We buy for a group of river and road authorities that keep flood banks and cuttings mown. Crews still cut the steep parts on foot, so we are tendering for a remote-controlled tracked slope mower that mulches grass and light scrub.

1. About 200 machines a year, at no more than €38,000 each.
2. Cut 950 mm wide in one pass. The operator sets the cutting height remotely, from 40 mm or less to 130 mm or more.
3. Work up, down and across slopes of 45 degrees, and hold still there if power fails.
4. Travel at 6 km/h or more on the level.
5. Mulch hard for three hours on the energy it carries.
6. Weigh no more than 550 kg, and stay within 1,650 mm long, 1,500 mm wide and 950 mm high, for our trailers and for low branches.
7. Press on level ground with no more than 20 kPa on average; the banks are often wet.
8. Obey an operator 100 m away, and stop if the radio link is lost. A stop control on the machine is also needed. No single fault may defeat the stop function (ISO 13849-1, category 3).
9. Hold back stones thrown by the cutter, on all sides.
10. Hang level from a lorry crane.
11. Some banks border drinking-water intakes: a torn line must not spray oil under pressure.
12. Our yards must be able to change cutters, tracks and any belts with hand tools.
13. Stand outdoor work in rain, mud and wet grass.

We expect a maker of groundcare or farm machinery with its own machining, welding, sheet, tube and painting shops, and regular suppliers of castings, forgings, extrusions, gears, plastic and rubber mouldings, springs, plating, hydraulics, engines and electrics.

# The design

**What the slope asks for**

The 45-degree bank sets most of this machine. I rate it at 455 kg, but my tally with all guards, ribs and the brake resistor comes nearer 490 kg, so I size for 490 until one is weighed. The pull down the slope is 490 × 9.81 × sin 45° = 3.4 kN. The tracks must beat that with something left for rolling, and the brakes must hold it without power.

Energy comes next. Batteries would be quiet, but 20 kW for three hours is 60 kWh, or about 400 kg of cells at 150 Wh/kg. That cannot fit in 550 kg. I take a 20 kW petrol V-twin and two 16-litre tanks. At roughly 0.4 l/kWh it burns 8 l/h at full power, so 32 litres last about four hours.

**Where the cutter goes**

A deck in front of the tracks would cut right up to a wall. But the tracks are 1.2 m long and a 950 mm rotor needs another metre, which breaks the 1,650 mm limit. So the deck hangs between the tracks. These stand 1,000 mm apart inside, and the deck's skirts measure 978 mm outside. The price is a strip of about 205 mm on each side that the machine rolls over but doesn't cut, so passes must overlap.

The deck moves 120 mm. A single hinge at the rear lift pivot, 495 mm behind the blade, would tilt it by 14 degrees, a difference of 230 mm across the rotor. Four equal cranks of 214 mm make a parallelogram and keep it level. The rear pair sits on a cross shaft, and two 8 mm tie rods work the front pair.

The engine rides on the deck, so the blade belt keeps its centre distance at every height. About 157 kg then has to be lifted, an estimate still to be weighed. The moment is at most 157 × 9.81 × 0.214 = 330 N·m on any slope. The actuator's shortest lever is 149 mm, which makes 2.2 kN against its rated 4 kN. It is self-locking, and its 97 mm of stroke takes 12 s.

**Driving the tracks**

Hydraulic motors are the usual answer, but the pump would sit on the moving deck, with pressure hoses flexing through 120 mm beside a water intake. A 5 kW generator beside the engine and an electric gearmotor for each track need only cables there.

Each 48 V motor gives 13.5 N·m, and 21:1 planetary gears make 260 N·m after losses. The 13-tooth sprocket has a pitch radius of 124 mm, so both tracks pull 2 × 260 / 0.124 = 4.2 kN against the 3.4 kN. At 170 rpm and 780 mm a turn the machine runs at 8 km/h. Each spring-applied brake holds 32 × 21 / 0.124 = 5.4 kN, more than the whole 3.4 kN.

At a peak of 450 N·m the track pulls 3.6 kN; with the 4.4 kN of the tension spring, the sprocket is drawn forward with 8 kN. It sits 100 mm outside its 10 mm drive plate. Two taper roller bearings 32008, in a turned C45 housing, see about 16 kN on the worse one (8 × 96.5 / 48, between their middles), against a static rating of about 70 kN. Two keys of 70 mm carry the torque at 71 MPa (12.9 kN over 60 × 3 mm).

The same 8 kN bends the corner where the plate is folded to meet the track beam. There it is 64 mm high: 800 N·m over 1.07 cm³ would be 750 MPa, far past yield. Two 8 mm ribs, about 80 mm deep in that corner, bring it down to 47 MPa (800 N·m over their own 17 cm³). Fatigue at their welds and thin ends is still to be worked out, with the brake's 672 N·m. A folded trough ties the left and right plates together and is the skid under both motors.

**Keeping the tracks on**

Rubber tracks of a stock section, 180 mm wide with 42 links of 60 mm, run over 888 mm of ground. The supplier has yet to confirm the 42 links. Each beam is a precision steel tube, 60 × 4 mm. A round slide in an acetal liner carries the idlers at its front, with a coil spring behind. The spring's 4.4 kN is just over twice the rated pull of one track. At peak pull in reverse it would give way, so a lock nut stops the slide after 15 mm, before the track is slack enough to jump. The nut's M12 bolt also draws the idlers back to change the track.

A two-roller bogie swings 10 degrees each way. Idlers and rollers share one sealed bearing, the 6204.

**Blade and guards**

One rotor needs one spindle. A banded belt brings the engine's 3,600 rpm down to 1,800, a tip speed of 90 m/s. The carrier and its two swinging tips are wear steel; the tips have two edges, so they can be turned over. At a full 85 N·m the blade takes 16 kW, which leaves about 4 kW for the generator. The machine then climbs slowly.

Steel walls 4 mm thick and a faceted tail close the sides and rear, to 7 mm below the cutting plane except where the skids rise at the front. The front has to let grass in, so it gets a slit rubber flap with 41 strands of chain behind it.

**Making 200 a year for the price**

The price decides against cast beams and a pressed deck, whose tooling 200 machines would have to pay for. Frame and cage are S355 tube, mostly 35 mm, bent and welded. Brackets and deck are mostly S235 sheet, laser-cut and folded; many brackets sit on the tubes in cut saddles. Spindles, axles and housings are turned C45; idler discs are turned aluminium. The front and side panels are brushed 2 mm stainless steel. The tanks are rotation-moulded HDPE, whose moulds are cheap at 400 tanks a year. Engine, clutch, generator, gearmotors, actuator, radio and tracks are bought.

**Electrics**

Four 12 V batteries buffer the 48 V rail, and a fifth serves the starter and controls. Downhill, a 0.9 ohm resistor behind the hood's slots takes 2 kW, or 3.5 kW for two minutes. At 8 km/h the 45-degree bank gives up to 7.5 kW (3.4 × 2.22), so the controllers must hold long descents to about 0.6 m/s (2 / 3.4); that isn't set yet. Controllers and main board sit in an aluminium box at the rear, where every cable enters by a gland. Cables and the fuel hose to the deck hang in loops for its travel. The receiver sits on a plate in front of the top hoop, near the machine's highest point.

The stop has two wired channels, each through one contact of the button and one relay of the receiver. One breaks the feed of the coils, controllers and engine control; the other breaks the coils' return.

**Assembly and service**

The chassis is welded and painted first, then the undercarriages are bolted under it. The battery tray goes in from the rear, and comes out that way too. The finished deck, with its engine, is lifted in from below and pinned. Tanks, control box, panels and tracks follow. To change the blade belt, the engine's carrier slides 22 mm forward and two screws push it back.

**Check against the brief**

- Price: not costed; that must be done against the €38,000 before release. Welded tube and sheet, tracks of a stock section and shared bearings serve it.
- Cut: met, 30 to 150 mm high and 951 mm wide over the tips. Tips 1 mm shorter would cut 949 mm, 1 mm short of the 950, so their length needs a plus tolerance. Almost 5 mm are left to the skirts even when a tip swings back.
- 45 degrees: the pull for a straight climb and the brakes suffice by calculation. Grip, turning on the bank, and the engine's oil supply at that tilt are to be tested. The engine's maker must also approve 45 degrees, or supply a dry sump. Fuelled, facing uphill with the deck up, I estimate its centre of mass 410 mm ahead of the sprockets' axis and 315 mm above the ground, so it tips at 52 degrees (410 / 315 = tan 52°). On tracks of 40 links the sprockets would sit 60 mm further forward and it would tip at 49, which leaves little for a jerky start. The motor controllers are yet to be set to gain speed forwards, and to lose it in reverse, by no more than 0.5 m/s each second. On the 45-degree bank that tips the machine no more than standing on 47 degrees would: (6.94 + 0.5) / 6.94 = tan 47°. Reverse is to be held to 1 m/s, so that it still stops within 1 m (1² / (2 × 0.5)). Forwards it may slow by 1.5 m/s each second, and stops from 8 km/h in 1.6 m (2.22² / (2 × 1.5)). Facing downhill that equals 51 degrees ((6.94 + 1.5) / 6.94 = tan 51°), and it tips over the idlers only at 56 (478 / 315 = tan 56°). Across the bank it stands to at least 62, reckoned only to the tracks' middles (590 / 315 = tan 62°). The spring brakes have no such limit when they close on the move, as at every stop command. They can slow it by up to 15 m/s² ((10.8 − 3.4) / 0.49); facing uphill, 2.1 tips it if the tracks grip (6.94 × 410 / 315 − 6.94). So tipping remains the design's weakest point: before release the brakes must be made to close in steps, or a support added behind the tracks. Starts and brake stops are both to be tested on the bank.
- Speed: met, 8 km/h.
- Three hours: about four by calculation, to be tested.
- Mass: met at 455 kg, and still at 490.
- Size: met, about 1,475 × 1,363 × 825 mm over bolt heads.
- Ground pressure: met, 490 × 9.81 / 0.320 m² = 15 kPa.
- Radio reach and stop on lost link: to be tested. Category 3: two channels are provided; the assessment is still to be done.
- Thrown stones: to be tested, the front above all.
- Crane: two shackles and two rear lugs take four slings; level hang to be tested.
- Oil: met, there are no pressure-oil hoses. Fuel hoses remain and need regular checks.
- Hand tools: met for tips, belts and tracks; two belt-cover bolts under the cylinders need a ring spanner.
- Rain and mud: seals, wipers and gasket are in place; to be tested.

design.py (build123d, millimetres) builds the pieces and their assembly, and ends with product, the parts list, where each made piece names the folder of its shop programs. Its other words: bodies: what moves as one, the first standing still; joins: how the copies of a body hold; joints: a tree, each at 0 in the pose drawn; stops: copies that meet at the end of a range; loops: pins that close a linkage; couples: gears, screws, belts and cables; rolls: how it runs on the floor; springs: their two ends; cables: drawn only; order: each copy with the way it comes from, and how far; show: about six seconds of the product at work; along: threaded on before the wire is fixed; yearly: how many are made in a year; spec: the ratings, loads, sizes and flows of such a product; drives: what moves each axis. Part 1 of 5:

FILE: design.py
"""Radio-controlled tracked slope mulcher, 950 mm cut. x runs to the machine's left, y to its rear; the deck is fully raised."""
import math
from collections import namedtuple

from build123d import *


def sin(degrees):
    return math.sin(math.radians(degrees))


def cos(degrees):
    return math.cos(math.radians(degrees))


def tan(degrees):
    return math.tan(math.radians(degrees))


def polar(length, degrees, start=(0, 0)):
    return start[0] + length * cos(degrees), start[1] + length * sin(degrees)


SIDES = (1, -1)  # left, right
TIGHT = 0.015  # a bearing's seat is this much under its outer ring, ISO 286 M7
PITCH = {3: 0.5, 4: 0.7, 5: 0.8, 6: 1, 8: 1.25, 10: 1.5, 12: 1.75, 16: 2}  # ISO metric coarse
CLEAR = {3: 3.4, 4: 4.5, 5: 5.5, 6: 6.6, 8: 9, 10: 11, 12: 13.5, 16: 17}  # ISO 273 clearance holes
CLINCH_HOLE = {5: 6.4, 6: 8.7}  # for self-clinching nuts

# ---- Track, rubber track size 180 x 60 x 42, and its wheels
TRACK_X, TRACK_W, TRACK_PITCH, TRACK_LINKS = 590, 180, 60, 42
LUG_H, CORD_Z, TRACK_T = 14, 22, 28  # from the lugs' tips: the band's outside, the steel cord, the running face
HORN_IN, HORN_OUT, HORN_H = 16, 31, 22
TEETH = 13
SPROCKET_R = TEETH * TRACK_PITCH / (2 * math.pi)
SPROCKET_Y, SPROCKET_Z, SPROCKET_T = 506, CORD_Z + SPROCKET_R, 20
TOOTH_R, SEAT_AT, SEAT_R = 132, 130, 24  # tips; the round seats of the track's steel cores
SPROCKET_PCD, SPROCKET_BOLTS, SPIGOT_D, SPROCKET_HOLE = 70, 4, 44, 8
WHEEL_IN = 34  # idlers and rollers run this far from the track's middle, clear of the horns
IDLER_D, IDLER_W, IDLER_Y = 214, 46, -381.5
IDLER_Z = TRACK_T + IDLER_D / 2
IDLER_FACE, IDLER_HUB_R = 44, 37
IDLER_GROOVES, GROOVE_W, GROOVE_DEEP = (40, 92), 6, 2  # middle radii of the two rings in the face
DENTS, DENT_AT, DENT_SIZE, DENT_R = 6, 66, (12, 30), 3
EDGE_BREAK = 0.3  # on the rims of rings and dents; it is cut, but not drawn
PLUG_ANGLE, PLUG_THREAD = 120, 14  # the plug takes the place of one dent
IDLER_AXLE_D, END_THREAD = 25, 23  # the depth of the M10 holes in axles and pins
ROLLER_D, ROLLER_HALF, ROLLER_WAIST, ROLLER_BORE = 80, 55.8, 28, 22  # the waist clears the horns by 4
ROLLER_YS, ROLLER_Z = (-19, 283), TRACK_T + ROLLER_D / 2
WHEEL_BEARING, WHEEL_SHOULDER, WHEEL_SHIM = (20, 47, 14), 40, (20, 28, 2)  # 6204 and DIN 988 ring
WHEEL_SEAT, DRAW = 19.99, 0.3  # the inner rings slide on, g6; an idler's axle ends DRAW short, so that its bolts clamp them
BOGIE_Y, BOGIE_Z, BOGIE_SWING = 94, 95, 10
ROCKER_IN, ROCKER_T, ROCKER_TOP = 58, 6, 40
BUSH, PIN_D = (20, 23, 16.5, 30), 19.94  # bore, outside, length and flange of the lift's bushes; their pins
BOGIE_BUSH, BOGIE_PIN_D = (25, 28, 21.5, 35), 24.94
HUB_D, BOGIE_BOSS_L = 40, 112
NIPPLE_THREAD, GREASE_WAY = 8, 3  # the depth of an M6 grease nipple's hole; the drilled way beyond it
STOP_AT, STOP_D, STOP_L = -55, 30, 71  # stop pin before the bogie's pivot; it bears half the machine on one roller

# ---- Track beam; u runs along it from the idler's axis, w up from its middle
BEAM_D, BEAM_WALL, BEAM_RISE, BEAM_FRONT, BEAM_TURN, BEAM_BEND = 60, 4, 3.5, 62, 20, 150
GUIDE_U, COLLAR, TENSION = 200, (25, 2.5, 14), (-15, 35)  # guide screw, and the tube round its head; the slide's travel to the rear
RECOIL = 15  # at work a nut stops the slide here, where the track is half a pitch slack
SLIDE_D, SLIDE_NOSE, SLIDE_END, SLIDE_SLOT = 44.7, 30, 230, 12.5
LINER, LINER_FLANGE, WIPER, GREASE_U, GREASE_HOLE = (45, 51.6, 150), (62, 10), (45, 55, 7), 150, 7  # the slide's bearing: bore, outside, length
SPRING_D, SPRING_WIRE, SPRING_COILS, SPRING_FITTED, SPRING_FREE = 50, 10, 20, 290, 345  # preset; 4.4 kN as fitted, over twice the rated track pull
SEAT_U, SEAT_D, SEAT_T, SEAT_PIN, SPRING_SPIGOT = SLIDE_END + SPRING_FITTED, 51, 10, 12, 28
DRAW_LUG_U, ANCHOR_U, DRAW_W, DRAW_LUG_T, DRAW_BOLT_L = -22, 80, 46, 12, 120  # an M12 bolt between these lugs carries that nut, and pulls the idler back to change the track
FIN_X, FIN_T, FIN_U, FIN_BOLT_W, FIN_BOLTS_U = 600, 6, (248, 520), 43, (280, 340, 432, 492)
SEAT_PIN_U = SEAT_U + SEAT_T + SEAT_PIN / 2
SLIDE_RAIL_T, KEEL_T, CAP_T, CAP_HOLE = 15, 12, 5, 10.5
HANGER_X, HANGER_T, HANGER_BEND, HANGER_U = 481, 10, 15, (395, 527)
HANGER_BOLTS_Y, HANGER_BOLT_Z = (-127, -67, 31, 91), 296
DRIVE_X, DRIVE_T, HEEL_U, HEEL_BEND, HEEL_HALF = 490, 10, 688, 23, 32  # outer face of the drive plate
RIB_T, RIB_ENDS_U = 8, (860, 818)  # the ribs on the heel and in its corner end just short of the axle housing

# ---- Track drive, along its axis from the drive plate's outer face
TAPER_BEARING, TAPER_CUP = (40, 68, 19), 14.5  # 32008
AXLE_SEATS, AXLE_TAIL, AXLE_TAIL_D, AXLE_FLANGE = (-6, 61), -98, 35, (74, TRACK_X - SPROCKET_T / 2 - DRIVE_X)
AXLE_THREAD, AXLE_KEY, AXLE_KEY_AT = (40, 1.5), (10, 8, 70), -58  # KM8 nut; two DIN 6885 keys, opposite each other
SEAL = (50, 72, 8)
AXLE_THREAD_Z = (AXLE_SEATS[0] - 11, AXLE_SEATS[0] + 2)
HOUSING_D, HOUSING_BORE, HOUSING_FLANGE_D, HOUSING_FLANGE_T, HOUSING_END, HOUSING_PCD = 90, 62, 148, 14, 72, 124
GEAR_RATIO, GEAR_END, SUN_END, MOTOR_END, BRAKE_END, MOTOR_D = 21, -150, -108, -330, -380, 134
GUARD_R, GUARD_T, GUARD_CHEEK_T = 79, 4, 8  # a trough under both motors; the lowered deck's tail stays ahead of it
GUARD_HALF, GUARD_EAR, GUARD_BOLTS = DRIVE_X - DRIVE_T - GUARD_CHEEK_T, 116, [(s * 100, z) for s in SIDES for z in (-6, -34)]

# ---- Chassis and cage
TUBE, SADDLE_D = 35, 35.1  # plates sit on a tube in a saddle
CAGE_WALL, RAIL_WALL, POST_WALL = 2.5, 4, 3
NOTCH_D, NOTCH_SET, EAR = 35.5, 0.22, 11.5  # a tube's notch lies NOTCH_SET past the other tube's middle, and its ears stop EAR short of it
RAIL_X, RAIL_Z, KINK_Y, SEAM_Y, RISE = 460, 381, -217, -298, 15
BUMPER_Y, BUMPER_BEND = -578, 90
RAIL_CORNER_Y, RAIL_TURN, REAR_Y = 435, 40, 706
CROSS_Y = 398
REAR_LAMP_Y, REAR_LAMP_D = 476, 46
RING_X, RING_Y, RING_Z, RING_END_Y = 305, -396, 697, 470
HOOP_X, HOOP_Y, HOOP_Z = 258, 330, 792
ARCH_X, ARCH_PEAK, ARCH_R = 200, (-22, 808), 1700
POST, POST_YS = 22, (-238, 355)
SIDE_X, SIDE_T, SIDE_LEAN, SIDE_BEND = HANGER_X + HANGER_T, 6, 35, 8
LEG_Y, LEG_W, LEG_T, LEG_LEAN, LEG_BOLTS_Z, FOOT_T, LEG_WEB_T = 277, 45, 5, 19, (250, 278), 8, 4
TAB_W, TAB_T, TAB_H = 22, 6, 15  # the small welded tab with an M6 hole
CLEVIS_XS, CLEVIS_T, CLEVIS_EYE = (147, 190), 8, (-50, -4)
LIFTING_Y, LIFTING_T, LIFTING_EYE, SHACKLE_FALLEN = -214, 12, 32, 133
REAR_LIFTING_X = 150  # two more lugs lie behind the hoop, so that four slings lift the machine level
VALVE_AT = (RING_X - TUBE / 2 - TAB_H, 215, RING_Z + TAB_T / 2)  # fuel selector
HOOK_D, HOOK_R, HOOK_Y = 12, 22, -352
BEARER_X, BEARER_W, BEARER_T, BEARER_Z = 175, 30, 6, 540
PAD, PAD_Y, PAD_T, HEIGHT = (90, 70), 350, 3, 825
RADIO_T, RECEIVER_AT, RECEIVER_HOLES, BEACON_AT = 6, (-62, 285), (-30, 30), (42, 350)

# ---- Stainless panels
SKIN = 2
HOOD_HALF, HOOD_BEND, HOOD_Z, HOOD_RAIL_X, HOOD_RAIL_W = 240, 75, (497, 677), 60, 30
HOOD_SLOTS, HOOD_SLOT_W, HOOD_SLOT_FROM = ((30, 152, 0), (90, 176, 8), (150, 198, 8), (210, 218, 8)), 22, 52  # x, top, its slant
HOOD_SCREWS, HOOD_TAB_Y = (38, 122, 227), -266  # up the slope from the bumper's middle
PANEL_AT, PANEL_LEAN, PANEL_HALF, PANEL_BEND, PANEL_LOW, PANEL_TAB_Y = (-584, 419), 8, 383, 75, 389, -425
LAMP_X, LAMP_EARS, LAMP_WINDOW, PANEL_SLOTS = 278, 93, (162, 42), (83, 124, 165)
GUSSET_SLOPE, GUSSET_BOLTS_Z, GUSSET_TAB_Y = ((-452, 466), (-256, 604)), (488, 563), -418
SCALE_R, SCALE_ARC, POINTER_ANGLE, POINTER_HOLES = 222, (31, 69), 67, (38, 56)  # cutting height indicator

# ---- Lift: a parallelogram of four equal bell cranks
PIVOT_YS, PIVOT_Z, LINK, TRAVEL = (-203, 335), 342, 214, 120
SWING = math.degrees(math.asin(TRAVEL / LINK))
CRANK_X, CRANK_T, ARM, ARM_LEAN = 363, 10, 80, 17
TIE_T, TIE_SHIM, TIE_PLAY = 8, (10, 16, 1), 1.2  # a tie rod and a DIN 988 ring leave this play on an ISO 7379 shoulder, well over the plate's scatter
HUB_L = 36
BOSS_X = CRANK_X + HUB_L / 2 + 2  # the chassis' bosses and the deck's outer cheeks begin here
BRACKET_T, FLAG_T, FLAG_L, PIN_HOLE = 6, 4, 28, 20.5
PIN_END, PIN_HEAD = CRANK_X - HUB_L / 2 - 2, FLAG_T + 2
LEVER, LEVER_T, ACTUATOR_L, ACTUATOR_DIP, EYE = 170, 6, 271, 15.5, 10.2
LEVER_TIP = polar(LEVER, 90 - ARM_LEAN, (PIVOT_YS[1], PIVOT_Z))
ACTUATOR_FOOT = polar(ACTUATOR_L, -ACTUATOR_DIP, LEVER_TIP)
STROKE = math.dist(ACTUATOR_FOOT, polar(LEVER, 90 - ARM_LEAN + SWING, (PIVOT_YS[1], PIVOT_Z))) - ACTUATOR_L

# ---- Deck
ROOF_Z, ROOF_T, ROOF_BEND, ROOF_HALF, ROOF_Y, SHOULDER = 292, 4, 6, 392, -590, 22  # the nose begins at ROOF_Y
SKIRT_X, SKIRT_Z, SKIRT_END, TAPER = 485, 143, -80, 15  # the skirt's inside; the rear walls close in by TAPER
TAIL_R, TAIL_TURN, TAIL_BAR, WALL_L = 490, 15, (25, 6), 341  # three facets close the deck behind the blade, down to SKIRT_Z
DOUBLER, CROSS_RIB, TAPPED_PAD = (240, 160, 6), (940, 50, 6), (30, 10)  # under the roof
CHEEK_X, NOSE_RISE, NOSE_CORNER, CORNER_FOLD = 468, 13, -655, 29
FRONT_Y, FRONT_HALF, FACET_X, FACET = -745, 472, 190, 7.5  # face of the clamp strip, in three facets
FLAP_T, FLAP_Z, LIP_T, LIP_Z = 6, 168, 8, (268, 325)
STRIP_BOLTS_X, STRIP_BOLT_Z = (0, 125, 225, 350, 421), 295
TONGUE_W, SLIT_Z = 94, 250
CHAIN, CHAIN_LINKS, CHAIN_STEP = (5, 35, 20), 5, 22  # DIN 5685-C: wire, pitch, width
CHAINS, LAST_CHAIN_X = (15, 13), 456  # strands between the rod hangers, and beyond each
ROD_D, ROD_THREAD, LARGE_WASHER = 8, 12, (5.3, 15, 1.2)
RODS = ((-714, 297), (-700, 243), (-714, 208))  # y in the middle, z: the chains hang on the first; the last runs through their third links
CHAIN_BAR, CHAIN_BAR_Y = (25, 8), RODS[-1][0] + CHAIN[2] / 2 + 0.5  # backs those links, takes the stumps, and keeps the chains out of the blade
ROD_HANGER_X, ROD_HANGER_T = 168, 6
SKID_D, SKID_HOLE, SKID = 16, 5.5, ((-693, 213), (-585, 168), (-440, 140))
DEFLECTOR, DEFLECTOR_Z = ((473.4, -640), (536, -590), (490.2, -562)), (206, 250)
COVER_HALF, COVER_Y, COVER_Z, COVER_BOLTS = 190, (-385, -70), 385, ((-150, -442), (150, -442), (-212, -370), (212, -370), (-212, -100), (212, -100))

# ---- Blade and its drive
BLADE_Y, CUT_Z, TIP_AT, TIP_L, TIP_W, TIP_T, TIP_LAND, BEVEL = -160, 150, 350, 124, 80, 8, 0.5, 30
CARRIER_Z, CARRIER_T, BLADE_PCD = CUT_Z + TIP_T + 1, 10, 74
TIP_BOLT_L, TIP_HEAD, TIP_SHOULDER_D = 45, (44, 36, 6), 28  # the head: diameter, across flats, thickness
BLADE_HUB_Z, BLADE_HUB_L, SPINDLE_END_D, SPINDLE_THREAD = CARRIER_Z + CARRIER_T, 35.5, 30, 25
SPINDLE_BEARING, SPINDLE_Z, SPINDLE_PCD, SPINDLE_FLANGE_T = (35, 72, 17), (207, 332), 122, 12  # 6207; the housing's ends
SPINDLE_KEY, SPINDLE_KEYS_Z, PULLEY_HUB_L = (8, 7, 28), (187, 348), 33  # DIN 6885
SPINDLE_CAP, SPINDLE_RING = (40, 8), (35, 45, 2.5)  # the DIN 988 ring lies between blade hub and bearing
ENGINE_Y, ENGINE_Z, ENGINE_PCD = 85, 446, 254  # SAE J609 mounting face
CRANKSHAFT_D, CRANKSHAFT_L, CRANKSHAFT_KEY = 28.575, 108, (6.35, 6.35, 80)  # 1-1/8 inch, 1/4 inch key, 7/16-20 UNF
BRIDGE_T, BRIDGE_HALF, BRIDGE_Y, BRIDGE_BOLT_X, BRIDGE_BOLTS_Y = 6, 277, (-65, 245), 310, (-45, 80, 205)
BRIDGE_SLIDE, JACK_Y, JACK_Z, JACK_T = 22, -92, 25, 12  # the carrier slides forward to slip the blade's belt on, and two screws push it back
GENERATOR_AT, GENERATOR_EARS, GENERATOR_SLIDE = (-197, 185), 76, (-18, 8)
GENERATOR_WAY = math.degrees(math.atan2(GENERATOR_AT[1] - ENGINE_Y, GENERATOR_AT[0]))
BELT_A, BELT_BAND = (12.7, 10, 2.8), 2.5  # ISO 4184 SPA: width, height, pitch line under the top; the band that joins the blade belt's ribs
BLADE_RIBS = (-7.5, 7.5)  # ISO 4183 groove spacing
BLADE_BELT_Z, CLUTCH_PULLEY, BLADE_PULLEY = 346, 140, 280
GENERATOR_BELT_Z, ENGINE_PULLEY, GENERATOR_PULLEY = 423, 110, 90
JOCKEY_AT, JOCKEY_D, JOCKEY_HALF, TENSIONER_AT, TENSIONER_H = (134, 15), 125, 18, (205, 100), 66
TORQUE_TAB_X, TORQUE_TAB, TORQUE_BOLTS = 100, (16, 48, 6), (30, 48)  # keeps the clutch's coil from turning; it unbolts to let the generator's belt down round the clutch

# ---- Tanks, 16 litres each
TANK_AT, TANK, TANK_R, TANK_WALL = (402, 90, 454), (212, 376, 222), 25, 3
NECK_D, NECK_H, FILLER_D, PICKUP_Y, PICKUP_D = 56, 50, 48, 120, 16
PICKUP_TAIL, CLUNK, CLUNK_Y = 30, (20, 22, 14), -140  # a weight on a hose follows the fuel on a slope: across flats, length, its tail
VALLEY_Y, VALLEY = 68, (22, 18)  # the groove across the tank's top: half its width, its depth
CRADLE_HALF, CRADLE_H, GUARD_BOLTS_Z = (117, 190), 199, (48, 169)
STRAP_Y, STRAP_W, STRAP_T, STRAP_FOOT_Z = 150, 25, 2, 22
STRAP_ROD, STRAP_ROD_Z = (6, 60, 35), -18  # diameter, length, thread; lock nuts under the cradle's floor pull the straps to 200 N a side
STRAP_ROD_X = TANK[0] / 2 + STRAP_T + STRAP_ROD[0] / 2
STRAP_RODS = [(s * STRAP_ROD_X, e * STRAP_Y) for s in SIDES for e in SIDES]
SHELF_T, SHELF_BOLTS_Y, SHELF_BOLT_Z, STUDS = 4, (-100, 0, 100), 416, ((-67, -150), (-67, 150), (13, -150), (13, 150))
TANK_RAIL_T = 8

# ---- Electrics
BATTERY, TRAY_Z, TRAY_T, TRAY_HALF, TRAY_TABS_X = (98, 151, 95), 262, 3, 221, (-130, -40, 130)
BATTERIES = (*[(x, 505, 0) for x in (-161, -56, 56, 161)], (0, 639, 90))  # x, y, turn
FRAME_T, CLAMP_T, CLAMP_BOLTS = 6, 4, ((0, 540), (-88, 639), (88, 639))
BUFFER_H, BUFFERS_Y = 20, (-50, 60)
BOX_Y, BOX_Z, BOX_HALF, BOX_H, BOX_T = 464, BEARER_Z + BEARER_T / 2 + BUFFER_H, (240, 92), 120, 2
GASKET_T, GASKET_GAP = 8, 5  # four spacers keep the foam squeezed to GASKET_GAP
HEAT_SINK, RECTIFIER_SINK, SINK_BASE, FIN_STEP = (90, 140, 36, 0), (90, 180, 50, 25), 6, 11  # width, length, height, and the screws' way from the middle
RESISTOR, RESISTOR_UP, RESISTOR_FOOT = (440, 100, 60), 118, 4.5  # the brake resistor lies behind the hood's slots, that far up its rails
RESISTOR_SCREWS = [(s * HOOD_RAIL_X, e * (RESISTOR[1] / 2 + 12)) for s in SIDES for e in SIDES]
BOARD, BOARD_R, BOARD_T, BOARD_HOLES, BOARD_SCREW_HOLE, STANDOFF_H = (100, 160), 3, 1.6, (90, 150), 3.2, 10
BOARD_PLUGS = {"supply": (30, 70), "actuator": (-27, 26), "clutch": (6, 26), "front lamps": (26, 48), "rear lamps": (38, 48), "key": (35, 25), "stop": (35, 12), "left drive": (35, -12), "contactor": (35, -26),
               "hour meter": (38, -40), "right drive": (-38, -12), "diagnosis": (-38, -26), "receiver": (-32, -66), "engine": (-6, -66), "beacon": (20, -66)}  # pin 1 of each
FUSE_AT = (19, 69)
CONTROLLER_X, CONTROLLER_HOLES, UNIT_X = 108, (-55, 55), 212
RECTIFIER_HOLES, CONTACTOR_HOLES = (-50, 50), (-18, 18)
GLAND_Z, SIDE_GLAND_Z = 60, 85
SIDE_GLANDS, FRONT_GLANDS, REAR_GLANDS = ((-48, 20), (-6, 25)), ((-208, 25), (-60, 20), (-20, 20), (65, 20), (-160, 25)), ((-54, 20), (-18, 20), (18, 20), (54, 20))  # place along the wall, thread
PANEL_HOLE, CONTROLS_X, CONTROLS_Y = 22.3, (120, 45, -30, -105), -50  # 22 mm panel holes: stop, key, hour meter, socket
ISOLATOR_Y, ISOLATOR_DEEP, ISOLATOR_STUDS = 55, 46, (-12, 12)  # the battery isolator, in the left wall
LID_SCREWS = [(s * (BOX_HALF[0] + 12), y) for s in SIDES for y in (-65, 65)]
REAR_COVER_HALF, REAR_COVER_Z, REAR_COVER_BOLTS_Z = 200, (408, 556), (425, 505)


# ================================================================ frames of reference

def place(at, z=(0, 0, 1), x=None):
    return Plane(origin=at, x_dir=x, z_dir=z).location


def slope_z(y):
    """Height of the bumper's middle."""
    return RAIL_Z + (KINK_Y - y) * tan(RISE)


def on_beam(u, w=0):
    return polar(w, BEAM_RISE + 90, polar(u, BEAM_RISE, (IDLER_Y, IDLER_Z)))


def to_beam(y, z):
    dy, dz = y - IDLER_Y, z - IDLER_Z
    return dy * cos(BEAM_RISE) + dz * sin(BEAM_RISE), dz * cos(BEAM_RISE) - dy * sin(BEAM_RISE)


def front_y(x, middle=FRONT_Y):
    """y of a line that follows the deck's three front facets."""
    return middle + max(abs(x) - FACET_X, 0) * tan(FACET)


def tail_y(x, out=0):
    """y of a line that follows the deck's three rear facets, that far outside their inner face."""
    return BLADE_Y + TAIL_R + out - max(abs(x) - (TAIL_R + out) * tan(TAIL_TURN / 2), 0) * tan(TAIL_TURN)


def tail_line(half, out):
    """The corners of that line, from right to left."""
    knee = (TAIL_R + out) * tan(TAIL_TURN / 2)
    return [(x, tail_y(x, out)) for x in (-half, -knee, knee, half)]


def on_heel(along, out=0):
    """(x, u) of a point on the drive plate's folded heel, that far from its inner face."""
    return polar(along, BEAM_TURN, polar(HEEL_BEND + out, BEAM_TURN - 90, (DRIVE_X + HEEL_BEND, HEEL_U)))


def front_plane(x, z):
    """The clamp strip's face at x: its X runs to the left, its Z points forward."""
    turn = 0 if abs(x) < FACET_X else math.copysign(FACET, x)
    return Plane(origin=(x, front_y(x), z), x_dir=(cos(turn), sin(turn), 0), z_dir=(sin(turn), -cos(turn), 0))


BUMPER_Z = slope_z(BUMPER_Y)
HOOD_LENGTH = math.dist((BUMPER_Y, BUMPER_Z), (RING_Y, RING_Z))
HOOD_SLANT = math.degrees(math.atan2(RING_Z - BUMPER_Z, RING_Y - BUMPER_Y))
HOOD_PLANE = Plane(origin=(0, BUMPER_Y, BUMPER_Z), x_dir=(1, 0, 0), z_dir=(0, -sin(HOOD_SLANT), cos(HOOD_SLANT))).offset(TAB_T / 2)  # the hood's inside
PANEL_PLANE = Plane(origin=(0, *PANEL_AT), x_dir=(1, 0, 0), z_dir=(0, -cos(PANEL_LEAN), -sin(PANEL_LEAN))).offset(-SKIN)  # the lamp panel's inside
NOSE_PLANE = Plane(origin=(0, ROOF_Y, ROOF_Z), x_dir=(1, 0, 0), z_dir=(0, sin(NOSE_RISE), cos(NOSE_RISE))).offset(-ROOF_T)
HOOD_TAB_DROP = math.sqrt((TUBE / 2) ** 2 - (HOOD_HALF + HOOD_BEND - TAB_T - RING_X) ** 2)
HOOD_SCREW = (HOOD_TAB_Y, RING_Z - HOOD_TAB_DROP - TAB_H)
PANEL_SCREW = polar(TUBE / 2 + TAB_H, -90 - RISE, (PANEL_TAB_Y, slope_z(PANEL_TAB_Y)))
GUSSET_SCREWS = [polar(TUBE / 2 + TAB_H, 90 - RISE, (GUSSET_TAB_Y, slope_z(GUSSET_TAB_Y))), *[(POST_YS[0] - POST / 2 - TAB_H, z) for z in GUSSET_BOLTS_Z]]
TRAY_BOLT_Z = RAIL_Z - TUBE / 2 - TAB_H
BEAM_END = on_heel(HEEL_HALF, DRIVE_T)
ROD_CRANK_X = CHEEK_X - 28  # beyond this the chain rods run square to the cheeks
ROD_ENDS = [(front_y(ROD_CRANK_X, y), z) for y, z in RODS]  # the last one's bolts pass through the skids

# Bent tubes and rods: corner points, bend radius, diameter, wall, and the axis of the tube that each end is notched to
Bent = namedtuple("Bent", "corners radius d wall notches", defaults=(TUBE, CAGE_WALL, (None, None)))
ALONG_X, ALONG_Y = (1, 0, 0), (0, 1, 0)


def both_ways(half):
    return [*half, *[(-x, y, z) for x, y, z in reversed(half)]]


def post_path(y, foot_axis):
    foot = max(slope_z(y), RAIL_Z)
    return Bent([(0, 0, foot - RING_Z), (0, 0, 0), (RING_X - RAIL_X, 0, 0)], 55, POST, POST_WALL, (foot_axis, ALONG_Y))


def rail_x(y):
    """x of the rail's middle where it runs in to the rear."""
    return RAIL_X - (y - RAIL_CORNER_Y) * tan(RAIL_TURN)


RAIL = [(RAIL_X, SEAM_Y, slope_z(SEAM_Y)), (RAIL_X, KINK_Y, RAIL_Z), (RAIL_X, RAIL_CORNER_Y, RAIL_Z), (rail_x(REAR_Y), REAR_Y, RAIL_Z), (0, REAR_Y, RAIL_Z)]
RING_FOOT_Y = RAIL_CORNER_Y + (RAIL_X - RING_X) / tan(RAIL_TURN)
BENT = {
    "rail left": Bent(RAIL, 70, wall=RAIL_WALL),
    "rail right": Bent([(-x, y, z) for x, y, z in RAIL], 70, wall=RAIL_WALL),
    "bumper": Bent(both_ways([(RAIL_X, SEAM_Y, slope_z(SEAM_Y)), (RAIL_X, BUMPER_Y, BUMPER_Z)]), BUMPER_BEND, wall=RAIL_WALL),
    "cross tube": Bent(both_ways([(RAIL_X, 0, 0)]), 0, wall=RAIL_WALL, notches=(ALONG_Y, ALONG_Y)),
    "top ring": Bent(both_ways([(RING_X, RING_FOOT_Y, RAIL_Z), (RING_X, RING_END_Y, RING_Z), (RING_X, RING_Y, RING_Z)]), 90, notches=[(-s * sin(RAIL_TURN), cos(RAIL_TURN), 0) for s in SIDES]),
    "hoop": Bent(both_ways([(RING_X, 0, RING_Z - HOOP_Z), (HOOP_X, 0, 0)]), 70, notches=(ALONG_Y, ALONG_Y)),
    "arch": Bent([(0, RING_Y, RING_Z), (0, *ARCH_PEAK), (0, HOOP_Y, HOOP_Z)], ARCH_R, notches=(ALONG_X, ALONG_X)),
    "front post left": post_path(POST_YS[0], (0, cos(RISE), -sin(RISE))),
    "front post right": post_path(POST_YS[0], (0, cos(RISE), sin(RISE))),
    "rear post": post_path(POST_YS[1], ALONG_Y),
    "hook": Bent([(0, 42, 0), (0, -HOOK_R, 0), (0, -HOOK_R, -2 * HOOK_R - 4), (0, 62, -2 * HOOK_R - 4)], HOOK_R, HOOK_D, 0),
    "beam": Bent([(0, BEAM_FRONT, 0), (0, BEAM_END[1] - (TRACK_X - BEAM_END[0]) / tan(BEAM_TURN), 0), (BEAM_END[0] - TRACK_X, BEAM_END[1], 0)], BEAM_BEND, BEAM_D, BEAM_WALL),
    "chain rod": Bent(both_ways([(CHEEK_X, front_y(ROD_CRANK_X, 0), 0), (ROD_CRANK_X, front_y(ROD_CRANK_X, 0), 0), (FACET_X, 0, 0)]), 24, ROD_D, 0),
    "skid": Bent([(0, y, z) for y, z in SKID], 100, SKID_D, 0),
    "strap rod": Bent([(0, 0, 0), (0, 0, STRAP_ROD[1])], 0, STRAP_ROD[0], 0),
}


# ================================================================ features that many pieces share

LOW = (Align.CENTER, Align.CENTER, Align.MIN)


def outline(*points, radius=0):
    """A polygon in the open sketch. A third number rounds that corner; radius rounds all the others."""
    face = Face(Wire.make_polygon([p[:2] for p in points]))
    for p in points:
        if r := p[2] if len(p) > 2 else radius:
            face = face.fillet_2d(r, [min(face.vertices(), key=lambda v: math.dist((v.X, v.Y), p[:2]))])
    return add(face)


def loop_round(*wheels):
    """The closed line that lies on the circles (x, y, r) in turn, anticlockwise; a negative r presses on its back."""
    runs = []
    for (x0, y0, r0), (x1, y1, r1) in zip(wheels, wheels[1:] + wheels[:1]):
        normal = math.degrees(math.atan2(y1 - y0, x1 - x0) - math.acos((r0 - r1) / math.hypot(x1 - x0, y1 - y0)))
        runs.append((polar(r0, normal, (x0, y0)), polar(r1, normal, (x1, y1))))
    edges = []
    for (start, end), (onward, _) in zip(runs, runs[1:] + runs[:1]):
        edges += [Edge.make_line(start, end), Edge.make_tangent_arc(end, Vector(end) - Vector(start), onward)]
    return Wire(edges)


def lobes(*circles):
    """The outline round circles (x, y, r), in the open sketch."""
    return add(Face(loop_round(*circles)))


def holes(d, *centres):
    """Round holes in the open sketch."""
    with Locations(*centres):
        Circle(d / 2, mode=Mode.SUBTRACT)


def slots(size, *centres, radius=None):
    with Locations(*centres):
        if radius:
            RectangleRounded(*size, radius, mode=Mode.SUBTRACT)
        else:
            SlotOverall(max(size), min(size), rotation=90 * (size[1] > size[0]), mode=Mode.SUBTRACT)


def on_circle(pcd, count, first=0, centre=(0, 0)):
    return [polar(pcd / 2, first + 360 * k / count, centre) for k in range(count)]


def bore(d, at, along, depth, mode=Mode.SUBTRACT):
    """A round hole in the open part."""
    add(Solid.make_cylinder(d / 2, depth, Plane(origin=at, z_dir=along)), mode=mode)


def boss(d, at, along, length):
    bore(d, at, along, length, Mode.ADD)


def block(xs, ys, zs, radius=0, mode=Mode.ADD):
    """A box between those limits, with its upright edges rounded."""
    box = Solid.make_box(xs[1] - xs[0], ys[1] - ys[0], zs[1] - zs[0], Plane((xs[0], ys[0], zs[0])))
    add(box.fillet(radius, box.edges().filter_by(Axis.Z)) if radius else box, mode=mode)


def turned(*profile, mode=Mode.ADD):
    """Revolves the profile about z. Its points are (diameter, z); a third number chamfers that corner."""
    corners, points = [Vector(p[0] / 2, 0, p[1]) for p in profile], []
    for k, (p, corner) in enumerate(zip(profile, corners)):
        neighbours = (corners[k - 1], corners[(k + 1) % len(corners)])
        points += [corner + (n - corner).normalized() * p[2] for n in neighbours] if len(p) > 2 else [corner]
    revolve(Face(Wire.make_polygon(points)), Axis.Z, mode=mode)


def tapped_end(d, z, way, depth):
    """A blind tapped hole on the axis, from the end face at z: thread, the drilled room under it, the drill's point."""
    core, floor = round(d - PITCH[d], 1), depth + 3 * PITCH[d]
    turned((0, z), (d, z), (d, z + way * depth), (core, z + way * depth), (core, z + way * floor), (0, z + way * (floor + 0.3 * core)), mode=Mode.SUBTRACT)


def keyseat(key, shaft_d, z, side=1):
    """A closed DIN 6885 seat on the +x or -x side of a shaft along z."""
    width, height, length = key
    with BuildSketch(Plane.YZ.offset(side * key_floor(key, shaft_d)), mode=Mode.PRIVATE) as seat:
        with Locations((0, z)):
            SlotOverall(length, width, rotation=90)
    extrude(seat.sketch, amount=side * height, mode=Mode.SUBTRACT)


def key_floor(key, shaft_d):
    return shaft_d / 2 - max(key[1] - 3, key[1] / 2)


def keyway_top(key, shaft_d):
    return key_floor(key, shaft_d) + key[1] + 0.3


def keyway(key, shaft_d, zs, both=False):
    top = keyway_top(key, shaft_d)
    block((-top if both else 0, top), (-key[0] / 2, key[0] / 2), zs, mode=Mode.SUBTRACT)


def fold(plane, start, end, angle, radius, thick):
    """Adds a bend on the edge start-end of the sheet that lies on plane, and gives the plane of the flange beyond it.

    The flange lies to the left of the edge; a positive angle folds it up. The new plane's x runs along the edge from start, its y away from the bend."""
    a, b, up = plane.from_local_coords(start), plane.from_local_coords(end), plane.z_dir
    along = (b - a).normalized()
    centre = a + up * (thick + radius if angle > 0 else -radius)
    axis = Axis(centre, along if angle > 0 else -along)
    revolve(Face(Wire.make_polygon([a, b, b + up * thick, a + up * thick])), axis, abs(angle))
    turn = Axis((0, 0, 0), axis.direction)
    return Plane(origin=centre + (a - centre).rotate(turn, abs(angle)), x_dir=along, z_dir=up.rotate(turn, abs(angle)))


def flange(plane, width, length, thick):
    """A plain rectangular flange on a plane that fold gave."""
    add(Solid.make_box(width, length, thick, plane))


def folded(middle, radius, thick):
    """The section of a folded strip, from the corners of its middle line, in the open sketch. A third number is that corner's own radius."""
    points, radii = [Vector(p[:2]) for p in middle], [p[2] if len(p) > 2 else radius for p in middle]
    ways = [(b - a).normalized() for a, b in zip(points, points[1:])]
    faces = {1: [], -1: []}
    for point, radius, before, after in zip(points, radii, ways[:1] + ways, ways + ways[-1:]):
        mitre = (Vector(-before.Y, before.X) + Vector(-after.Y, after.X)) * (thick / 2 / (1 + before.dot(after)))
        turn = before.cross(after).Z
        for side, face in faces.items():
            corner = point + mitre * side
            face.append((corner.X, corner.Y, 0 if abs(turn) < 1e-9 else radius if turn * side > 0 else radius + thick))
    return outline(*faces[-1], *reversed(faces[1]))


def wrap(plane, half, radius, side_view):
    """A sheet on plane whose two ends are rolled back through 90 degrees, trimmed to side_view, a face drawn in (y, z)."""
    keep, low = Solid.extrude(Plane.YZ.offset(-600) * side_view, (1200, 0, 0)), -400
    at = lambda x, z: plane.from_local_coords((x, low, z))
    lines = [(Edge.make_line(at(-half, 0), at(half, 0)), plane.z_dir)]
    for s in SIDES:
        side = s * (half + radius)
        lines += [(Edge.make_tangent_arc(at(s * half, 0), (s, 0, 0), at(side, -radius)), plane.z_dir), (Edge.make_line(at(side, -radius), at(side, -500)), Vector(s, 0, 0))]
    for line, outward in lines:
        face = keep.intersect(Face.extrude(line, plane.y_dir * -2 * low)).faces()[0]
        add(Solid.thicken(face, SKIN if face.normal_at().dot(outward) > 0 else -SKIN))


def tube_points(bent):
    """The corner points of a tube as it leaves the bender: a notched end is EAR short."""
    points = [Vector(p) for p in bent.corners]
    for end, nearest, notch in ((0, 1, bent.notches[0]), (-1, -2, bent.notches[1])):
        if notch:
            points[end] += (points[nearest] - points[end]).normalized() * EAR
    return points


def notch_cuts(bent):
    """Where the hole saw starts at each notched end, and its direction."""
    corners = [Vector(p) for p in bent.corners]
    ends = zip((corners[0], corners[-1]), (corners[1], corners[-2]), bent.notches)
    return [(end + (end - nearest).normalized() * NOTCH_SET - Vector(notch) * TUBE, Vector(notch)) for end, nearest, notch in ends if notch]


def bent_tube(bent):
    points = tube_points(bent)
    with BuildLine(mode=Mode.PRIVATE) as path:
        FilletPolyline(*points, radius=bent.radius) if bent.radius else Line(*points)
    with BuildSketch(Plane(origin=points[0], z_dir=points[1] - points[0]), mode=Mode.PRIVATE) as section:
        Circle(bent.d / 2)
        if bent.wall:
            Circle(bent.d / 2 - bent.wall, mode=Mode.SUBTRACT)
    sweep(section.sketch, path.wire())
    for start, way in notch_cuts(bent):
        bore(NOTCH_D, start, way, 2 * TUBE)


def other_hand(side):
    """Turns the open part into its mirror image for the right side."""
    if side < 0:
        mirror(about=Plane.YZ, mode=Mode.REPLACE)


# ================================================================ chassis and cage, one weldment

def make_bent(name):
    with BuildPart() as tube:
        bent_tube(BENT[name])
    return tube.part


def make_rail_left():
    return make_bent("rail left")


def make_rail_right():
    return make_bent("rail right")


def make_bumper():
    return make_bent("bumper")


def make_cross_tube():
    return make_bent("cross tube")


def make_top_ring():
    return make_bent("top ring")


def make_hoop():
    return make_bent("hoop")


def make_arch():
    return make_bent("arch")


def make_front_post_left():
    return make_bent("front post left")


def make_front_post_right():
    return make_bent("front post right")


def make_rear_post():
    return make_bent("rear post")


def make_hook():
    return make_bent("hook")


# The side plates and rear lugs lean in at the top until they lie on the rail
SIDE_TOUCH = polar(TUBE / 2, SIDE_LEAN, (RAIL_X, RAIL_Z))
SIDE_SLOPE = (SIDE_X - SIDE_TOUCH[0]) / sin(SIDE_LEAN) - SIDE_BEND * tan(SIDE_LEAN / 2)
SIDE_TOP = SIDE_TOUCH[1] - (SIDE_X - SIDE_TOUCH[0]) / tan(SIDE_LEAN) - SIDE_BEND * tan(SIDE_LEAN / 2)


def make_side_plate(side):
    front, rear, low = PIVOT_YS[0] - 4, 108, HANGER_BOLT_Z - 16
    with BuildPart() as plate:
        with BuildSketch(Plane.YZ):
            outline((front, SIDE_TOP), (front, SIDE_TOP - 8), (-238, SIDE_TOP - 8, 6), (-238, 312, 8), (-172, low, 8), (rear, low, 14), (rear, SIDE_TOP))
            between = [(a + b) / 2 for a, b in zip(HANGER_BOLTS_Y, HANGER_BOLTS_Y[1:])]
            slots((26, 16), (between[0], low), (between[2], low))
            slots((62, 16), (between[1], low))
            holes(CLEAR[10], *[(y, HANGER_BOLT_Z) for y in HANGER_BOLTS_Y])
            holes(PIN_HOLE, (PIVOT_YS[0], PIVOT_Z))
            holes(6, (PIVOT_YS[0], PIVOT_Z - FLAG_L))
        extrude(amount=SIDE_T)
        flange(fold(Plane.YZ, (front, SIDE_TOP), (rear, SIDE_TOP), -SIDE_LEAN, SIDE_BEND, SIDE_T), rear - front, SIDE_SLOPE + 2, SIDE_T)
        other_hand(side)
    return plate.part


def make_side_plate_left():
    return make_side_plate(1)


def make_side_plate_right():
    return make_side_plate(-1)


def make_rear_lug():
    half, top = 24, SIDE_TOP - PIVOT_Z
    with BuildPart() as lug:
        with BuildSketch():
            outline((-half, top), (-half, -14, 10), (-12, -FLAG_L - 12, 8), (12, -FLAG_L - 12, 8), (half, -14, 10), (half, top))
            holes(PIN_HOLE, (0, 0))
            holes(6, (0, -FLAG_L))
        extrude(amount=SIDE_T)
        flange(fold(Plane.XY, (-half, top), (half, top), -SIDE_LEAN, SIDE_BEND, SIDE_T), 2 * half, SIDE_SLOPE + 2, SIDE_T)
    return lug.part


def make_pivot_boss():
    length = SIDE_X - BOSS_X
    with BuildPart() as tube:
        turned((20, 0, 0.5), (HUB_D, 0, 0.5), (HUB_D, length, 0.5), (20, length, 0.5))
    return tube.part


def make_pivot_gusset():
    low = PIVOT_Z + HUB_D / 2 - RAIL_Z
    with BuildPart() as gusset:
        with BuildSketch():
            outline((BOSS_X + 8 - RAIL_X, low), (-9, low), (-9, 9), (-19, 9), (BOSS_X + 8 - RAIL_X, low + 7))
            holes(SADDLE_D, (0, 0))
        extrude(amount=SIDE_T)
    return gusset.part


LEG_WEB_TOP = polar(TUBE / 2, LEG_LEAN)  # about the rail's middle
LEG_WEB_L = 64


def make_leg_cheek():
    web = lambda length: polar(length, LEG_LEAN - 90, LEG_WEB_TOP)
    face, low = DRIVE_X - DRIVE_T - RAIL_X, LEG_BOLTS_Z[0] - 16 - RAIL_Z
    with BuildPart() as cheek:
        with BuildSketch():
            outline((-26, -7), (-34, -80, 20), (-8, low, 6), (face, low), (face, -76, 3), (web(LEG_WEB_L)[0], -76, 3), web(LEG_WEB_L), web(14))
            holes(SADDLE_D, (0, 0))
        extrude(amount=LEG_T)
    return cheek.part


def make_leg_web():
    with BuildPart() as web:
        block((-LEG_W / 2 - LEG_T, LEG_W / 2 + LEG_T), (-LEG_WEB_L, 2), (0, LEG_WEB_T))
    return web.part


def make_leg_foot():
    step = LEG_BOLTS_Z[1] - LEG_BOLTS_Z[0]
    with BuildPart() as foot:
        with BuildSketch():
            outline((-LEG_W / 2, -16), (LEG_W / 2, -16), (LEG_W / 2, step + 16), (-LEG_W / 2, step + 16))
            holes(CLEAR[10], (0, 0), (0, step))
        extrude(amount=FOOT_T)
    return foot.part


def make_tab():
    with BuildPart() as tab:
        with BuildSketch():
            outline((-TAB_W / 2, -TAB_H), (TAB_W / 2, -TAB_H), (TAB_W / 2, 10, 8), (-TAB_W / 2, 10, 8))
            holes(6, (0, 0))
        extrude(amount=-TAB_T)
    return tab.part


def make_lamp_tab():
    bumper = PANEL_PLANE.to_local_coords(Vector(0, BUMPER_Y, BUMPER_Z))
    top = bumper.Y - math.sqrt((TUBE / 2) ** 2 - (bumper.Z + TAB_T) ** 2)
    with BuildPart() as tab:
        with BuildSketch():
            outline((-10, top), (-10, -11, 6), (10, -11, 6), (10, top))
            holes(CLEAR[6], (0, 0))
        extrude(amount=-TAB_T)
    return tab.part


def make_hood_rail():
    with BuildPart() as bar:
        with BuildSketch():
            outline((-HOOD_RAIL_W / 2, TUBE / 2), (HOOD_RAIL_W / 2, TUBE / 2), (HOOD_RAIL_W / 2, HOOD_LENGTH - TUBE / 2), (-HOOD_RAIL_W / 2, HOOD_LENGTH - TUBE / 2))
            holes(6, *[(0, s) for s in HOOD_SCREWS])
            holes(6, *[(0, RESISTOR_UP + up) for x, up in RESISTOR_SCREWS if x > 0])
        extrude(amount=-TAB_T)
    return bar.part


def make_clevis_lug():
    y, z = CLEVIS_EYE
    with BuildPart() as lug:
        with BuildSketch():
            outline((-6, 22), (y - 23, 18, 20), (y - 23, z - 20, 16), (y + 6, z - 30, 10), (-16, -17), (-6, -17))
            holes(SADDLE_D, (0, 0))
            holes(17, CLEVIS_EYE)
        extrude(amount=CLEVIS_T)
    return lug.part


def make_lifting_lug():
    with BuildPart() as lug:
        with BuildSketch():
            outline((-18, 8), (18, 8), (17, LIFTING_EYE + 16, 15), (-17, LIFTING_EYE + 16, 15))
            holes(SADDLE_D, (0, 0))
            holes(12.5, (0, LIFTING_EYE))
        extrude(amount=LIFTING_T)
    return lug.part


def make_tank_rail():
    half, bolt = SHELF_BOLTS_Y[-1] + 20, SHELF_BOLT_Z - RAIL_Z
    with BuildPart() as bar:
        with BuildSketch():
            outline((-half, -2), (half, -2), (half, bolt + 14, 8), (-half, bolt + 14, 8))
            holes(8, *[(y, bolt) for y in SHELF_BOLTS_Y])
        extrude(amount=TANK_RAIL_T)
    return bar.part


def make_bearer():
    foot = RAIL_Z + TUBE / 2
    with BuildPart() as bar:  # carries the control box and the rear cover
        with BuildSketch(Plane.YZ):
            folded([(CROSS_Y, foot), (CROSS_Y, BEARER_Z), (REAR_Y, BEARER_Z), (REAR_Y, foot)], 8, BEARER_T)
        extrude(amount=BEARER_W / 2, both=True)
        for y in BUFFERS_Y:
            bore(6, (0, BOX_Y + y, BEARER_Z - BEARER_T), (0, 0, 1), 2 * BEARER_T)
        for z in REAR_COVER_BOLTS_Z:
            bore(6, (0, REAR_Y - BEARER_T, z), ALONG_Y, 2 * BEARER_T)
    return bar.part


def make_actuator_lug():
    eye = (ACTUATOR_FOOT[0] - REAR_Y, ACTUATOR_FOOT[1] - RAIL_Z)
    way = math.degrees(math.atan2(eye[1], eye[0]))
    with BuildPart() as lug:
        with BuildSketch():
            lobes((0, 0, 23), (*eye, 14))
            with Locations(polar(-24, way)):
                Rectangle(60, 80, rotation=way, mode=Mode.SUBTRACT)
            holes(SADDLE_D, (0, 0))
            holes(EYE, eye)
        extrude(amount=LEVER_T / 2, both=True)
    return lug.part


def make_antenna_pad():
    half, top = PAD[0] / 2 - PAD_T / 2, HEIGHT - HOOP_Z - TUBE / 2 - PAD_T / 2
    with BuildPart() as pad:
        with BuildSketch(Plane.XZ):
            folded([(-half, 0), (-half, top), (half, top), (half, 0)], PAD_T, PAD_T)
        extrude(amount=PAD[1] / 2, both=True)
    return pad.part


def make_radio_plate():
    (rx, ry), (bx, by) = [(x, y - HOOP_Y) for x, y in (RECEIVER_AT, BEACON_AT)]
    with BuildPart() as plate:
        with BuildSketch():
            outline((rx - 52, ry - 26), (rx + 52, ry - 26), (rx + 52, -16), (bx + 26, -16), (bx + 26, by + 14), (rx - 52, by + 14), radius=10)
            holes(CLEAR[5], *[(rx + x, ry) for x in RECEIVER_HOLES])
            holes(6, (bx, by))
        extrude(amount=-RADIO_T)
    return plate.part


# ================================================================ track beams, idlers and bogies

def make_beam():
    with BuildPart() as beam:  # cold-drawn precision tube, EN 10305-1: its bore takes the liner as sold
        bent_tube(BENT["beam"])
        bore(SLIDE_SLOT, (-BEAM_D, GUIDE_U, 0), ALONG_X, 2 * BEAM_D)
        bore(6, (0, GREASE_U, 0), ALONG_X, BEAM_D)  # for a grease nipple behind the idler
        bore(SEAT_PIN + 0.2, (0, SEAT_PIN_U, -BEAM_D), (0, 0, 1), 2 * BEAM_D)
    return beam.part


def make_guide_collar():
    d, wall, length = COLLAR
    with BuildPart() as collar:
        Cylinder(d / 2, length, align=LOW)
        Cylinder(d / 2 - wall, length, align=LOW, mode=Mode.SUBTRACT)
    return collar.part


def make_slide_liner():
    (inside, outside, length), (rim, thick), (_, wiper, deep) = LINER, LINER_FLANGE, WIPER
    with BuildPart() as liner:  # the guide screw passes through it and keeps it in the beam
        turned((wiper, -thick, 0.5), (rim, -thick, 1), (rim, 0), (outside, 0), (outside, length, 1), (inside, length, 0.5), (inside, deep - thick), (wiper, deep - thick))
        for d, u in ((SLIDE_SLOT, GUIDE_U), (GREASE_HOLE, GREASE_U)):
            bore(d, (-rim, 0, u - BEAM_FRONT), ALONG_X, 2 * rim)
    return liner.part


def make_hanger(side):
    (front, rear), foot, top = HANGER_U, HANGER_T / 2 + HANGER_BEND, HANGER_BOLT_Z + 18
    ear, neck = HANGER_BOLTS_Y[0] - 18, on_beam(front, foot)[0]
    with BuildPart() as hanger:
        with BuildSketch(Plane.YZ):
            outline((front, foot), (rear, foot), (*to_beam(110, top), 10), (*to_beam(ear, top), 10), (*to_beam(ear, top - 36), 10), (*to_beam(neck - 8, top - 44), 12))
            holes(CLEAR[10], *[to_beam(y, HANGER_BOLT_Z) for y in HANGER_BOLTS_Y])
        extrude(amount=HANGER_T)
        web = fold(Plane.YZ, (rear, foot), (front, foot), 90, HANGER_BEND, HANGER_T)
        flange(web, rear - front, TRACK_X - BEAM_D / 2 - SIDE_X - HANGER_BEND, HANGER_T)
        other_hand(side)
    return hanger.part


def make_hanger_left():
    return make_hanger(1)


def make_hanger_right():
    return make_hanger(-1)

def make_drive_plate(side):
    u, w = to_beam(SPROCKET_Y, SPROCKET_Z)
    rim, neck, ear = 82, HEEL_HALF + 12, to_beam(LEG_Y, LEG_BOLTS_Z[1])
    about = lambda y, z: to_beam(SPROCKET_Y + y, SPROCKET_Z + z)
    with BuildPart() as plate:
        with BuildSketch(Plane.YZ):
            outline((HEEL_U, -HEEL_HALF), (HEEL_U + 14, -HEEL_HALF, 5), (*about(-GUARD_EAR, -50), 12), (*about(-30, -rim), 40), (*about(30, -rim), 40), (*about(GUARD_EAR, -50), 12), (*about(GUARD_EAR, 20), 12),
                    (*about(44, rim), 40), (ear[0] + 60, ear[1] + 18, 20), (ear[0] - 20, ear[1] + 18, 14), (ear[0] - 20, neck, 14), (HEEL_U + 8, neck, 5), (HEEL_U + 8, HEEL_HALF, 5), (HEEL_U, HEEL_HALF))
            holes(HOUSING_D + 0.5, (u, w))
            holes(CLEAR[10], *on_circle(HOUSING_PCD, 6, 30 - BEAM_RISE, (u, w)))
            holes(10, *[to_beam(LEG_Y, z) for z in LEG_BOLTS_Z], *[about(*p) for p in GUARD_BOLTS])
        extrude(amount=DRIVE_T)
        heel = fold(Plane.YZ, (HEEL_U, -HEEL_HALF), (HEEL_U, HEEL_HALF), 90 + BEAM_TURN, HEEL_BEND, DRIVE_T)  # the beam's end is welded to it
        with BuildSketch(heel):
            outline((0, 0), (2 * HEEL_HALF, 0), (2 * HEEL_HALF, 2 * HEEL_HALF, 16), (0, 2 * HEEL_HALF, 16))
        extrude(amount=DRIVE_T)
        other_hand(side)
    return plate.part


def make_drive_plate_left():
    return make_drive_plate(1)


def make_drive_plate_right():
    return make_drive_plate(-1)


def make_drive_rib():
    end, (x, u) = RIB_ENDS_U[0], on_heel(56, DRIVE_T)
    with BuildPart() as rib:  # lies on the heel, and carries the track's pull from the housing into the beam
        with BuildSketch():
            outline((DRIVE_X, end), (DRIVE_X, HEEL_U - 20), on_heel(-8, DRIVE_T), (x, u, 4), (x, u + 16, 4), (DRIVE_X + HOUSING_FLANGE_T, end, 4))
        extrude(amount=RIB_T)
    return rib.part


def make_heel_rib():
    end = RIB_ENDS_U[1]
    with BuildPart() as rib:
        with BuildSketch():
            outline((DRIVE_X, end), (DRIVE_X, HEEL_U + 2), on_heel(2), on_heel(54), (DRIVE_X + 12, end, 4))
        extrude(amount=RIB_T / 2, both=True)
    return rib.part


def make_motor_guard():
    r, side = GUARD_R, GUARD_R * tan(22.5)
    with BuildPart() as guard:  # a skid plate, and the tie between the two drive plates
        with BuildSketch(Plane.YZ):
            folded([(-r, 4), (-r, -side), (-side, -r), (side, -r), (r, -side)], 8, GUARD_T)
        extrude(amount=GUARD_HALF, both=True)
        with BuildSketch(Plane.XY.offset(-r)):  # drains
            with GridLocations(GUARD_HALF / 3, 0, 5, 1):
                SlotOverall(80, 16)
        extrude(amount=GUARD_T, both=True, mode=Mode.SUBTRACT)
    return guard.part


def make_guard_cheek():
    low, mouth = -GUARD_R - 7, HOUSING_FLANGE_D / 2 + 1.5
    with BuildPart() as cheek:
        with BuildSketch():
            outline((-GUARD_EAR, 10, 8), (-GUARD_EAR, -50, 12), (-38, low, 20), (38, low, 20), (GUARD_EAR, -50, 12), (GUARD_EAR, 10, 8))
            slots((2 * mouth, 4 * mouth), (0, mouth))
            holes(CLEAR[10], *GUARD_BOLTS)
        extrude(amount=GUARD_CHEEK_T)
    return cheek.part


def make_fin():
    front, rear = FIN_U
    low = math.sqrt((BEAM_D / 2) ** 2 - (FIN_X - TRACK_X) ** 2)
    with BuildPart() as fin:
        with BuildSketch():
            outline((front, low), (rear, low), (rear, FIN_BOLT_W + 14, 6), (front, FIN_BOLT_W + 14, 6))
            holes(CLEAR[10], *[(u, FIN_BOLT_W) for u in FIN_BOLTS_U])
        extrude(amount=FIN_T)
    return fin.part


def make_slide_rail():
    (front, rear), low = FIN_U, BEAM_D / 2 + 0.3
    inside = SPROCKET_R + CORD_Z - TRACK_T
    rise = tan(2 * math.degrees(math.atan2(SPROCKET_Z - IDLER_Z, SPROCKET_Y - IDLER_Y)))
    top = lambda y: to_beam(y, SPROCKET_Z + inside - (SPROCKET_Y - y) * rise - 13)  # under the cores of the track's upper run
    with BuildPart() as rail:
        with BuildSketch():
            outline((front, low), (rear, low), (rear, 58, 6), (*top(100), 60), (*top(-110), 60), (front, 66, 6))
            holes(CLEAR[10], *[(u, FIN_BOLT_W) for u in FIN_BOLTS_U])
        extrude(amount=SLIDE_RAIL_T)
    return rail.part


def make_keel():
    (u, w), stop, top = to_beam(BOGIE_Y, BOGIE_Z), to_beam(BOGIE_Y + STOP_AT, BOGIE_Z), -BEAM_D / 2
    with BuildPart() as keel:
        with BuildSketch():
            outline((stop[0] - 44, top), (stop[0] - 26, stop[1] - 29, 24), (u + 28, w - 33, 28), (u + 58, top))
            holes(HUB_D + 0.3, (u, w))
            holes(STOP_D + 0.3, stop)
        extrude(amount=KEEL_T)
    return keel.part


def make_bogie_boss(stock=0):
    half, inside, lead = BOGIE_BOSS_L / 2, BOGIE_BUSH[1] - 2 * stock, 0.5 + stock
    with BuildPart() as tube:
        turned((inside, -half, lead), (HUB_D, -half, 0.5), (HUB_D, half, 0.5), (inside, half, lead))
    return tube.part


def make_stop_pin():
    with BuildPart() as pin:
        Cylinder(STOP_D / 2, STOP_L, align=LOW)
    return pin.part


def make_seat_pin():
    with BuildPart() as pin:
        Cylinder(SEAT_PIN / 2, BEAM_D, align=LOW)
    return pin.part


SLOT_ENDS = (GUIDE_U - TENSION[1] + 0.25, GUIDE_U - TENSION[0] - 0.25)


def make_tension_slide():
    with BuildPart() as slide:
        turned((0, -SLIDE_NOSE), (SLIDE_D, -SLIDE_NOSE, 6), (SLIDE_D, SLIDE_END, 1), (SPRING_SPIGOT, SLIDE_END), (SPRING_SPIGOT, SLIDE_END + 20, 2), (0, SLIDE_END + 20))
        bore(IDLER_AXLE_D, (-SLIDE_D, 0, 0), ALONG_X, 2 * SLIDE_D)
        with BuildSketch(Plane.YZ):
            SlotCenterPoint((0, sum(SLOT_ENDS) / 2), (0, SLOT_ENDS[1]), SLIDE_SLOT)
        extrude(amount=SLIDE_D, both=True, mode=Mode.SUBTRACT)
    return slide.part


def draw_lug(saddle_d):
    """A lug that sits on a round bar, in the open sketch."""
    half, foot = saddle_d / 2, saddle_d / 3
    outline((-half, foot), (half, foot), (16, DRAW_W + 14, 12), (-16, DRAW_W + 14, 12))
    holes(saddle_d + 0.1, (0, 0))


def make_draw_lug():
    with BuildPart() as lug:
        with BuildSketch():
            draw_lug(SLIDE_D)
            holes(12, (0, DRAW_W))
        extrude(amount=DRAW_LUG_T)
    return lug.part


def make_anchor_lug():
    with BuildPart() as lug:  # the bolt drops into its slot from above
        with BuildSketch():
            draw_lug(BEAM_D)
            slots((CLEAR[12], 40), (0, DRAW_W + 20 - CLEAR[12] / 2))
        extrude(amount=DRAW_LUG_T)
    return lug.part


def make_track_spring():
    with BuildPart() as spring:
        turned((SPRING_D - 2 * SPRING_WIRE, 0), (SPRING_D, 0), (SPRING_D, SPRING_FITTED), (SPRING_D - 2 * SPRING_WIRE, SPRING_FITTED))
    return spring.part


def make_spring_seat():
    with BuildPart() as seat:
        turned((0, -15), (SPRING_SPIGOT, -15, 2), (SPRING_SPIGOT, 0), (SEAT_D, 0, 1), (SEAT_D, SEAT_T, 1), (0, SEAT_T))
    return seat.part


IDLER_AXLE = (IDLER_AXLE_D + 0.05, WHEEL_IN - WHEEL_SHIM[2], WHEEL_IN + IDLER_W - DRAW)  # middle diameter, shoulder, end


def make_idler_axle():
    middle, shoulder, end = IDLER_AXLE
    with BuildPart() as axle:  # pressed through the slide; a shim on each shoulder gives the bearing its full abutment
        turned((0, -end), (WHEEL_SEAT, -end, 1), (WHEEL_SEAT, -shoulder), (middle, -shoulder, 0.5), (middle, shoulder, 0.5), (WHEEL_SEAT, shoulder), (WHEEL_SEAT, end, 1), (0, end))
        for way in SIDES:
            tapped_end(10, way * end, -way, END_THREAD)
    return axle.part


def make_roller_axle():
    with BuildPart() as axle:  # the rockers are clamped on its ends; bearings and shims lie between them with 0.4 of play
        turned((0, -ROCKER_IN), (WHEEL_SEAT, -ROCKER_IN, 0.5), (WHEEL_SEAT, ROCKER_IN, 0.5), (0, ROCKER_IN))
        for way in SIDES:
            tapped_end(10, way * ROCKER_IN, -way, END_THREAD)
    return axle.part


DENT_ANGLES, PLUG_AT = [PLUG_ANGLE + 360 * k / DENTS for k in range(1, DENTS)], polar(DENT_AT, PLUG_ANGLE)


def make_idler():
    seat, deep = WHEEL_BEARING[1] - TIGHT, WHEEL_BEARING[2]
    with BuildPart() as wheel:
        turned((seat, 0, 0.5), (IDLER_D, 0, 2), (IDLER_D, IDLER_FACE, 2), (2 * IDLER_HUB_R, IDLER_FACE), (2 * IDLER_HUB_R, IDLER_W, 0.5), (seat, IDLER_W, 0.5), (seat, IDLER_W - deep), (WHEEL_SHOULDER, IDLER_W - deep), (WHEEL_SHOULDER, deep), (seat, deep))
        with BuildSketch(Plane.XY.offset(IDLER_FACE)):
            for radius in reversed(IDLER_GROOVES):
                Circle(radius + GROOVE_W / 2)
                Circle(radius - GROOVE_W / 2, mode=Mode.SUBTRACT)
            with Locations(*[Rot(0, 0, angle) * Pos(DENT_AT, 0) for angle in DENT_ANGLES]):
                RectangleRounded(*DENT_SIZE, DENT_R)
        extrude(amount=-GROOVE_DEEP, mode=Mode.SUBTRACT)
        bore(8, (*PLUG_AT, IDLER_FACE), (0, 0, -1), PLUG_THREAD)
        bore(6.8, (*PLUG_AT, IDLER_FACE), (0, 0, -1), PLUG_THREAD + 4)
    return wheel.part
